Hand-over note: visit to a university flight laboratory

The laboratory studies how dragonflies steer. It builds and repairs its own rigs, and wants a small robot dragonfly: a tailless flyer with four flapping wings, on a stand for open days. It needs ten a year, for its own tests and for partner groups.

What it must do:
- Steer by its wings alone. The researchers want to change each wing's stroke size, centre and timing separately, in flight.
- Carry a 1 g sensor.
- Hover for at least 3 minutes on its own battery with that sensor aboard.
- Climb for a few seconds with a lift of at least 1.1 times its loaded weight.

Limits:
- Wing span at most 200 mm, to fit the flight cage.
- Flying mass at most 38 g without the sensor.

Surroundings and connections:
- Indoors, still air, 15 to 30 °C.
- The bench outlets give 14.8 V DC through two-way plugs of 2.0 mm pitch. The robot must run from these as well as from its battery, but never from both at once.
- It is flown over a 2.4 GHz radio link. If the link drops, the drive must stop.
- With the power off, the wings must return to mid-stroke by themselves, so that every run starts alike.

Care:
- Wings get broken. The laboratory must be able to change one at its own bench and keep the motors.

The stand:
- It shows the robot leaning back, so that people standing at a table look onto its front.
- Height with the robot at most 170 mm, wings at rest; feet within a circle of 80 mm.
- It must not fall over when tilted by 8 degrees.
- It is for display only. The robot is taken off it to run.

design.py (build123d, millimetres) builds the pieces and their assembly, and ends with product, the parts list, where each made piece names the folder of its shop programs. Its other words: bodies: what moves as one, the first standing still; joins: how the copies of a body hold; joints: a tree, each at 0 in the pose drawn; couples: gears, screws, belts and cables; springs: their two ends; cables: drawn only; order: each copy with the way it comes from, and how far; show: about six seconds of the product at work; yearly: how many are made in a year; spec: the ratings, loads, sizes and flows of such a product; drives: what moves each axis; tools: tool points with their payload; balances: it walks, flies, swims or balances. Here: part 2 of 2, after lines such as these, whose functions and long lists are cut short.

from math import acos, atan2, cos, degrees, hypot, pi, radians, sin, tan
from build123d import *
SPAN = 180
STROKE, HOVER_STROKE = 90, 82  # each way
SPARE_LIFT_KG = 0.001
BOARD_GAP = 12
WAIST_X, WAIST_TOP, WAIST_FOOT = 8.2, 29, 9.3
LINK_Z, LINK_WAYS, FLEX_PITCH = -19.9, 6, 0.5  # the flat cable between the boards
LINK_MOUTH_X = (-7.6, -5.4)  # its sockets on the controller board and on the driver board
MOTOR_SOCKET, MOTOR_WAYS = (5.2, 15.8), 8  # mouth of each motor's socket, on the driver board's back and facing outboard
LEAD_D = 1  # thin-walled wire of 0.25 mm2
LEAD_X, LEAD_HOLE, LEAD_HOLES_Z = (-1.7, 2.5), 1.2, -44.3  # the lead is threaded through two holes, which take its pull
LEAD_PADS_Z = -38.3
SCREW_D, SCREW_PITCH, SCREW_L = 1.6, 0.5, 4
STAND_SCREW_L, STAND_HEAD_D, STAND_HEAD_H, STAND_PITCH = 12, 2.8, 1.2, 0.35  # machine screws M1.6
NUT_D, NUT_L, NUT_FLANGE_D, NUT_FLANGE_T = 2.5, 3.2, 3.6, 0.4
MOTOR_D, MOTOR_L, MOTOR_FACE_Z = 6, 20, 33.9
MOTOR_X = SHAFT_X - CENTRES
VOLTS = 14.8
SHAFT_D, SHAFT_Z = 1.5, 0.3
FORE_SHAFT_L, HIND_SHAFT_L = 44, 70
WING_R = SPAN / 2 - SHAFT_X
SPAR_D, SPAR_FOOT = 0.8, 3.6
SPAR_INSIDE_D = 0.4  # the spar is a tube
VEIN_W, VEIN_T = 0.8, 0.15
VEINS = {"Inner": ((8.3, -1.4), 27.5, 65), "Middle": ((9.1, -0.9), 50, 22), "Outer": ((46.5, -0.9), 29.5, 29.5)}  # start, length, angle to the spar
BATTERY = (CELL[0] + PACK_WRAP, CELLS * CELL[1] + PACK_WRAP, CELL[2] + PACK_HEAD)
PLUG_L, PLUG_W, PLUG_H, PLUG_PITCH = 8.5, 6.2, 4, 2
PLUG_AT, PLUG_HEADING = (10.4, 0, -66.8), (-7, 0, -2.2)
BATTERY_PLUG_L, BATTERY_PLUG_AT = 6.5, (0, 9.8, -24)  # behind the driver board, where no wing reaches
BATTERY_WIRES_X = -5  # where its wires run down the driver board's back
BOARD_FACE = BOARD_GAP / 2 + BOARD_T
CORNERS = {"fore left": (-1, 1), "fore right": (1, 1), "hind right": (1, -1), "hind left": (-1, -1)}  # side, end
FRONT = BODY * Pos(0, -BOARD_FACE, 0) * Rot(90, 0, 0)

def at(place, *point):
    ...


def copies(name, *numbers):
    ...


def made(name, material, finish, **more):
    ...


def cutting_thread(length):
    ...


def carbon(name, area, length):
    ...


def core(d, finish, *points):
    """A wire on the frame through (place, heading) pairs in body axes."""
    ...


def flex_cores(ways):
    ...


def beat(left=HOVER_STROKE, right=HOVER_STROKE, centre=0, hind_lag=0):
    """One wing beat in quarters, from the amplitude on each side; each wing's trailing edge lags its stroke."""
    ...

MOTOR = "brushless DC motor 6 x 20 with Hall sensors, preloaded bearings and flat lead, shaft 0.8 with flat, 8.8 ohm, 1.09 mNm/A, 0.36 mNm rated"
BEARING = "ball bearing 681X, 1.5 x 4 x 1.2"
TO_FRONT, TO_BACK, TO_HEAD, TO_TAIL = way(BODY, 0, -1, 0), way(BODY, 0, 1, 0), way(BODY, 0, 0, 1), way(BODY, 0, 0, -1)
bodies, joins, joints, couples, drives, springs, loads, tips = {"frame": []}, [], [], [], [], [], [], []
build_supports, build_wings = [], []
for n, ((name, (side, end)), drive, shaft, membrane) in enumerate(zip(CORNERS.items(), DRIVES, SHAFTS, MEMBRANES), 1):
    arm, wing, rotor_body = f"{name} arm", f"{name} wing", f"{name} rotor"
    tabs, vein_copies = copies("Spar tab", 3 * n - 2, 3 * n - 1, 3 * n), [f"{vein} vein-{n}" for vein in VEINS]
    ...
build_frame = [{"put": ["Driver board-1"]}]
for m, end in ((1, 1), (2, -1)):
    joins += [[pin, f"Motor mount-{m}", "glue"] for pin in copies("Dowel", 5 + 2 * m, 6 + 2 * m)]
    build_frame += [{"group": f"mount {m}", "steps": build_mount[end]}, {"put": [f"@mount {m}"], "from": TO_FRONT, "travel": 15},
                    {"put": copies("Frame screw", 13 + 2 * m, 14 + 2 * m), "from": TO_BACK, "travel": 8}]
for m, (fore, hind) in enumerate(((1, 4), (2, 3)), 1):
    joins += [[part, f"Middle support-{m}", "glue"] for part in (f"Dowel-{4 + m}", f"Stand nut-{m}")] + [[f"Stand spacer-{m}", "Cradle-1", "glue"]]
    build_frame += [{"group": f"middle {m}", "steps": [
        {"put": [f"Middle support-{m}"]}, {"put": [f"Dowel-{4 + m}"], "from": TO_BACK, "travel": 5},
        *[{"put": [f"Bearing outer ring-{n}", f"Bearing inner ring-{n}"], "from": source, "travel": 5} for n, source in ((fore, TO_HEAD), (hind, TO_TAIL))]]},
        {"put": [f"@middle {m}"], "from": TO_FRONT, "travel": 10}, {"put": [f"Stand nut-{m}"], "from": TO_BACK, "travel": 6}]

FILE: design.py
# Rails
#   VBAT, 14.8 V, 0.6 A in hover on average and 1.5 A at the most: the red and white lead (driver board J2, fuse F1, 3.15 A) is the only inlet.
#   Its plug takes either the battery's plug, folded back behind the driver board, or a bench supply; never both. Pulling it isolates the robot.
#   The battery has no other tie to the boards. It is charged through its own plug at 1 C; its own board balances the cells and reads the thermistor.
#   +3V3, 0.2 A of 0.5: step-down converter U6 on the driver board, enabled by the main switch SW1 at the head;
#   it reaches the controller board by the six-way flat cable (J1 to J3).
# Motors, 0.3 A rms in hover and 0.4 A in a climb, on contacts of 0.5 A; one eight-way flat lead carries three phases, three Hall signals, +3V3 and ground
#   fore left: bridge U2, socket J3; fore right: U3, J4; hind right: U4, J5; hind left: U5, J6. The sockets lie open on the driver board's back.
#   U1 drives all three phases with sine waves, from the Hall signals and two measured phase currents of each bridge.
#   It holds each motor under 0.75 A, counts its heat from the current, and stops a wing that misses its Hall steps for two beats.
#   Above the hover's beat it runs the hind pair a quarter beat behind, which evens out the battery's load.
# Sensors: inertial sensor U3 and radio U2 lie on the controller board; a divider on the driver board reads VBAT.
#   The radio's chip antenna lies on that board's inner face, in the fore right arm; the coaxial socket J2 is its test port.
#   The springs centre the unpowered wings, which gives the stroke's zero; the Hall signals count it in steps of 4.4 degrees.
# Stop: ARM, in the flat cable, wakes the four bridges. A resistor pulls it low if SW1 is off, the controller resets or the cable is out;
#   the controller drops it on link loss, low voltage, a stalled or hot motor or a bridge's fault. There are no brakes, and no wire crosses a joint.
INNER_FACE = BOARD_GAP / 2
cables = [
    # Each motor's lead has a bow of slack before the motor, and passes round the driver board's edge
    *[core(0.2, "#b8741a plastic", ((side * MOTOR_X, -MOTOR_D / 2, z), (side, -1, 0)), ((side * (WAIST_X - 1.4), -4.6, z), (side, 0, 0)),
           ((side * (WAIST_X + 0.3), -2.6, z), (0, 1, 0)), ((side * (WAIST_X + 0.3), BOARD_FACE - 0.3, z), (0, 1, 0)),
           ((side * (WAIST_X - 0.5), BOARD_FACE + 0.5, z), (-side, 0, 0)), ((side * MOTOR_SOCKET[0], BOARD_FACE + 0.5, z), (-side, 0, 0)))
      for side, end in CORNERS.values() for z in [end * MOTOR_SOCKET[1] + offset for offset in flex_cores(MOTOR_WAYS)]],
    *[core(0.4, "white plastic", ((LINK_MOUTH_X[0], -BOARD_FACE - 0.8, z), (-1, 0, 0)), ((-9.6, -6, z), (0, 1, 0)), ((-7.9, -0.5, z), (0, 1, 0)),
           ((-7.9, 3.2, z), (0, 1, 0)), ((LINK_MOUTH_X[1], INNER_FACE - 0.4, z), (1, 0, 0)))
      for z in [LINK_Z + offset for offset in flex_cores(LINK_WAYS)]],
    *[core(0.8, colour, ((-BATTERY[0] / 2, 2.2, z), (-1, 0, 0)), ((-10.4, 4.9, z), (0, 1, 0)), ((-8, BOARD_FACE + 0.7, z), (1, 0, 0)),
           ((x, BOARD_FACE + 0.6, 7), (0, 0, -1)), ((x, BOARD_FACE + 0.6, -7), (0, 0, -1)), ((x + 0.3, 8.8, -14), (0.2, 0.2, -1)),
           ((side * PLUG_PITCH / 2, *BATTERY_PLUG_AT[1:]), (0, 0, -1)))
      for side, colour in ((-1, "black pvc"), (1, "red pvc")) for x, z in [(BATTERY_WIRES_X + 0.45 * side, 10.1 + 0.45 * side)]],
    *[core(LEAD_D, colour, ((x, BOARD_FACE, LEAD_PADS_Z), (0, 1, 0)), ((x, BOARD_FACE + 3, (LEAD_PADS_Z + LEAD_HOLES_Z) / 2), (0, 0, -1)),
           ((x, BOARD_FACE, LEAD_HOLES_Z), (0, -1, 0)), ((x, INNER_FACE, LEAD_HOLES_Z), (0, -1, 0)), *bow,
           ((PLUG_AT[0] + 0.3 * side, PLUG_AT[1], PLUG_AT[2] - side), PLUG_HEADING))
      for x, side, colour, bow in ((LEAD_X[0], -1, "white pvc", [((1.5, 2.2, -48.6), (1, -0.3, -0.6)), ((8, 1, -52), (1, -0.2, -0.7)), ((13.2, -0.8, -61), (0, 0, -1))]),
                                   (LEAD_X[1], 1, "red pvc", [((3.4, 3, -48.8), (0.8, -0.3, -0.8)), ((8, 2, -52.6), (1, -0.2, -0.7)), ((14.6, 0.4, -62), (0, 0, -1))]))],
]

product = {
    "name": "Four-winged direct-drive robot dragonfly on its stand",
    "yearly": 10,
    "pieces": {
        **made("Driver board", "FR4", "green"),
        **made("Controller board", "FR4", "green"),
        **made("Motor mount", "ABS", "white plastic"),
        **made("Middle support", "resin", "white plastic"),
        **made("End support", "resin", "white plastic"),
        **made("Pinion", "brass C360", "brass"),
        **made("Sector gear", "acetal (POM)", "white plastic"),
        **made("Wing holder", "resin", "light grey plastic"),
        **made("Outer spring", "spring steel", "steel", flexible=True),
        **made("Left membrane", "PET", "clear", flexible=True),
        **made("Right membrane", "PET", "clear", flexible=True),
        **made("Root sleeve", "PET", "clear", flexible=True),
        **made("Spar tab", "PET", "#e8c400 plastic", flexible=True),
        **made("Root tab", "PET", "#e8c400 plastic", flexible=True),
        **made("Battery tape", "foam", "dark grey foam"),
        **made("Cradle", "PLA", "#d98c7c plastic"),
        **made("Stand spacer", "stainless steel 304", "stainless steel"),
        **made("Foot", "PLA", "#d98c7c plastic"),
        **made("Post", "aluminium 6061-T6", "#56626e anodised aluminium"),
        "Motor stator": {"bought": MOTOR, "material": "steel and copper", "finish": "blackened steel", "grams": 2.0},
        "Motor rotor": {"bought": MOTOR, "material": "stainless steel", "finish": "steel", "grams": 0.5},
        "Bearing outer ring": {"bought": BEARING, "material": "bearing steel 100Cr6", "finish": "steel", "grams": 0.06},
        "Bearing inner ring": {"bought": BEARING, "material": "bearing steel 100Cr6", "finish": "steel", "grams": 0.02},
        "Fore shaft": carbon("rod 1.5", pi * SHAFT_D ** 2 / 4, FORE_SHAFT_L),
        "Hind shaft": carbon("rod 1.5", pi * SHAFT_D ** 2 / 4, HIND_SHAFT_L),
        "Spar": carbon(f"tube {SPAR_D} x {SPAR_INSIDE_D}", pi * (SPAR_D ** 2 - SPAR_INSIDE_D ** 2) / 4, WING_R - SPAR_FOOT),
        **{f"{name} vein": carbon(f"strip {VEIN_W} x {VEIN_T}", VEIN_W * VEIN_T, length) for name, (_, length, _) in VEINS.items()},
        "Frame screw": {"bought": "wafer head tapping screw for plastics 1.6 x 4, cross recess", "material": "steel", "finish": "blackened steel", "grams": 0.085,
                        "threads": cutting_thread(SCREW_L)},
        "Dowel": {"bought": "ISO2338 1x3"},
        "Stand nut": {"bought": "flanged knurled insert M1.6, 2.5 x 3.2, flange 3.6", "material": "brass C360", "finish": "brass", "grams": 0.11,
                      "threads": [{"male": False, "d": SCREW_D, "pitch": STAND_PITCH, "from": [0, 0, NUT_FLANGE_T], "to": [0, 0, -NUT_L]}]},
        "Stand screw": {"bought": "pan head machine screw M1.6 x 12, cross recess", "material": "stainless steel 304", "finish": "stainless steel", "grams": 0.21,
                        "threads": [{"male": True, "d": SCREW_D, "pitch": STAND_PITCH, "from": [0, 0, 0], "to": [0, 0, -STAND_SCREW_L]}]},
        "Battery": {"bought": "lithium polymer pack 4S 231518, 14.8 V, 45 mAh, 45 C, with balancing protection board, thermistor and lead", "material": "foil pouch, lithium polymer", "finish": "silver foil", "grams": 5.9},
        "Battery plug": {"bought": "wire-to-wire plug, 2 ways, 2.0 pitch, keyed, 3 A", "material": "PA6", "finish": "white plastic", "grams": 0.1},
        "Lead plug": {"bought": "wire-to-wire receptacle, 2 ways, 2.0 pitch, keyed, 3 A", "material": "PA6", "finish": "white plastic", "grams": 0.2},
    },
    "bodies": bodies,
    "joins": joins + [["Battery tape-1", "Controller board-1", "glue"], ["Battery-1", "Battery tape-1", "glue"], ["Post-1", "Foot-1", "glue"], ["Post-1", "Cradle-1", "glue"]],
    "joints": joints,
    "couples": couples,
    "drives": drives,
    "springs": springs,
    "cables": cables,
    "tools": [{"on": "Controller board-1", "at": at(FRONT, 0, 0, 0), "payload_kg": SPARE_LIFT_KG}, *tips],
    "balances": True,
    "order": [
        *build_frame,
        *build_supports,
        *build_wings,
        {"group": "lid", "steps": [{"put": ["Controller board-1"]}, {"put": ["Battery tape-1"], "from": TO_BACK, "travel": 5}, {"put": ["Battery-1"], "from": TO_BACK, "travel": 10}]},
        {"put": ["@lid"], "from": TO_FRONT, "travel": 30},
        {"put": copies("Frame screw", *range(1, 11)), "from": TO_FRONT, "travel": 8},
        {"put": ["Lead plug-1"], "from": TO_FRONT, "travel": 20},
        {"put": ["Battery plug-1"], "from": TO_BACK, "travel": 20},
        {"group": "stand", "steps": [{"put": ["Foot-1"]}, {"put": ["Post-1"], "from": [0, 0, 1], "travel": 15}, {"put": ["Cradle-1"], "from": [0, 0, 1], "travel": 15},
                                     {"put": copies("Stand spacer", 1, 2), "from": TO_BACK, "travel": 8}]},
        {"put": ["@stand"], "from": TO_BACK, "travel": 30},
        {"put": copies("Stand screw", 1, 2), "from": TO_BACK, "travel": 15},
    ],
    "show": [*beat(STROKE, STROKE, hind_lag=90), *beat(STROKE, STROKE, hind_lag=90), *beat(hind_lag=180), *beat(STROKE, 2 * HOVER_STROKE - STROKE), *beat(centre=STROKE - HOVER_STROKE),
             {"move": dict.fromkeys(beat()[0]["move"], 0), "seconds": 0.4}],
    "spec": {"size": [SPAN, None, None], "grams": 39.5, "volts": VOLTS, "loads": loads},
}
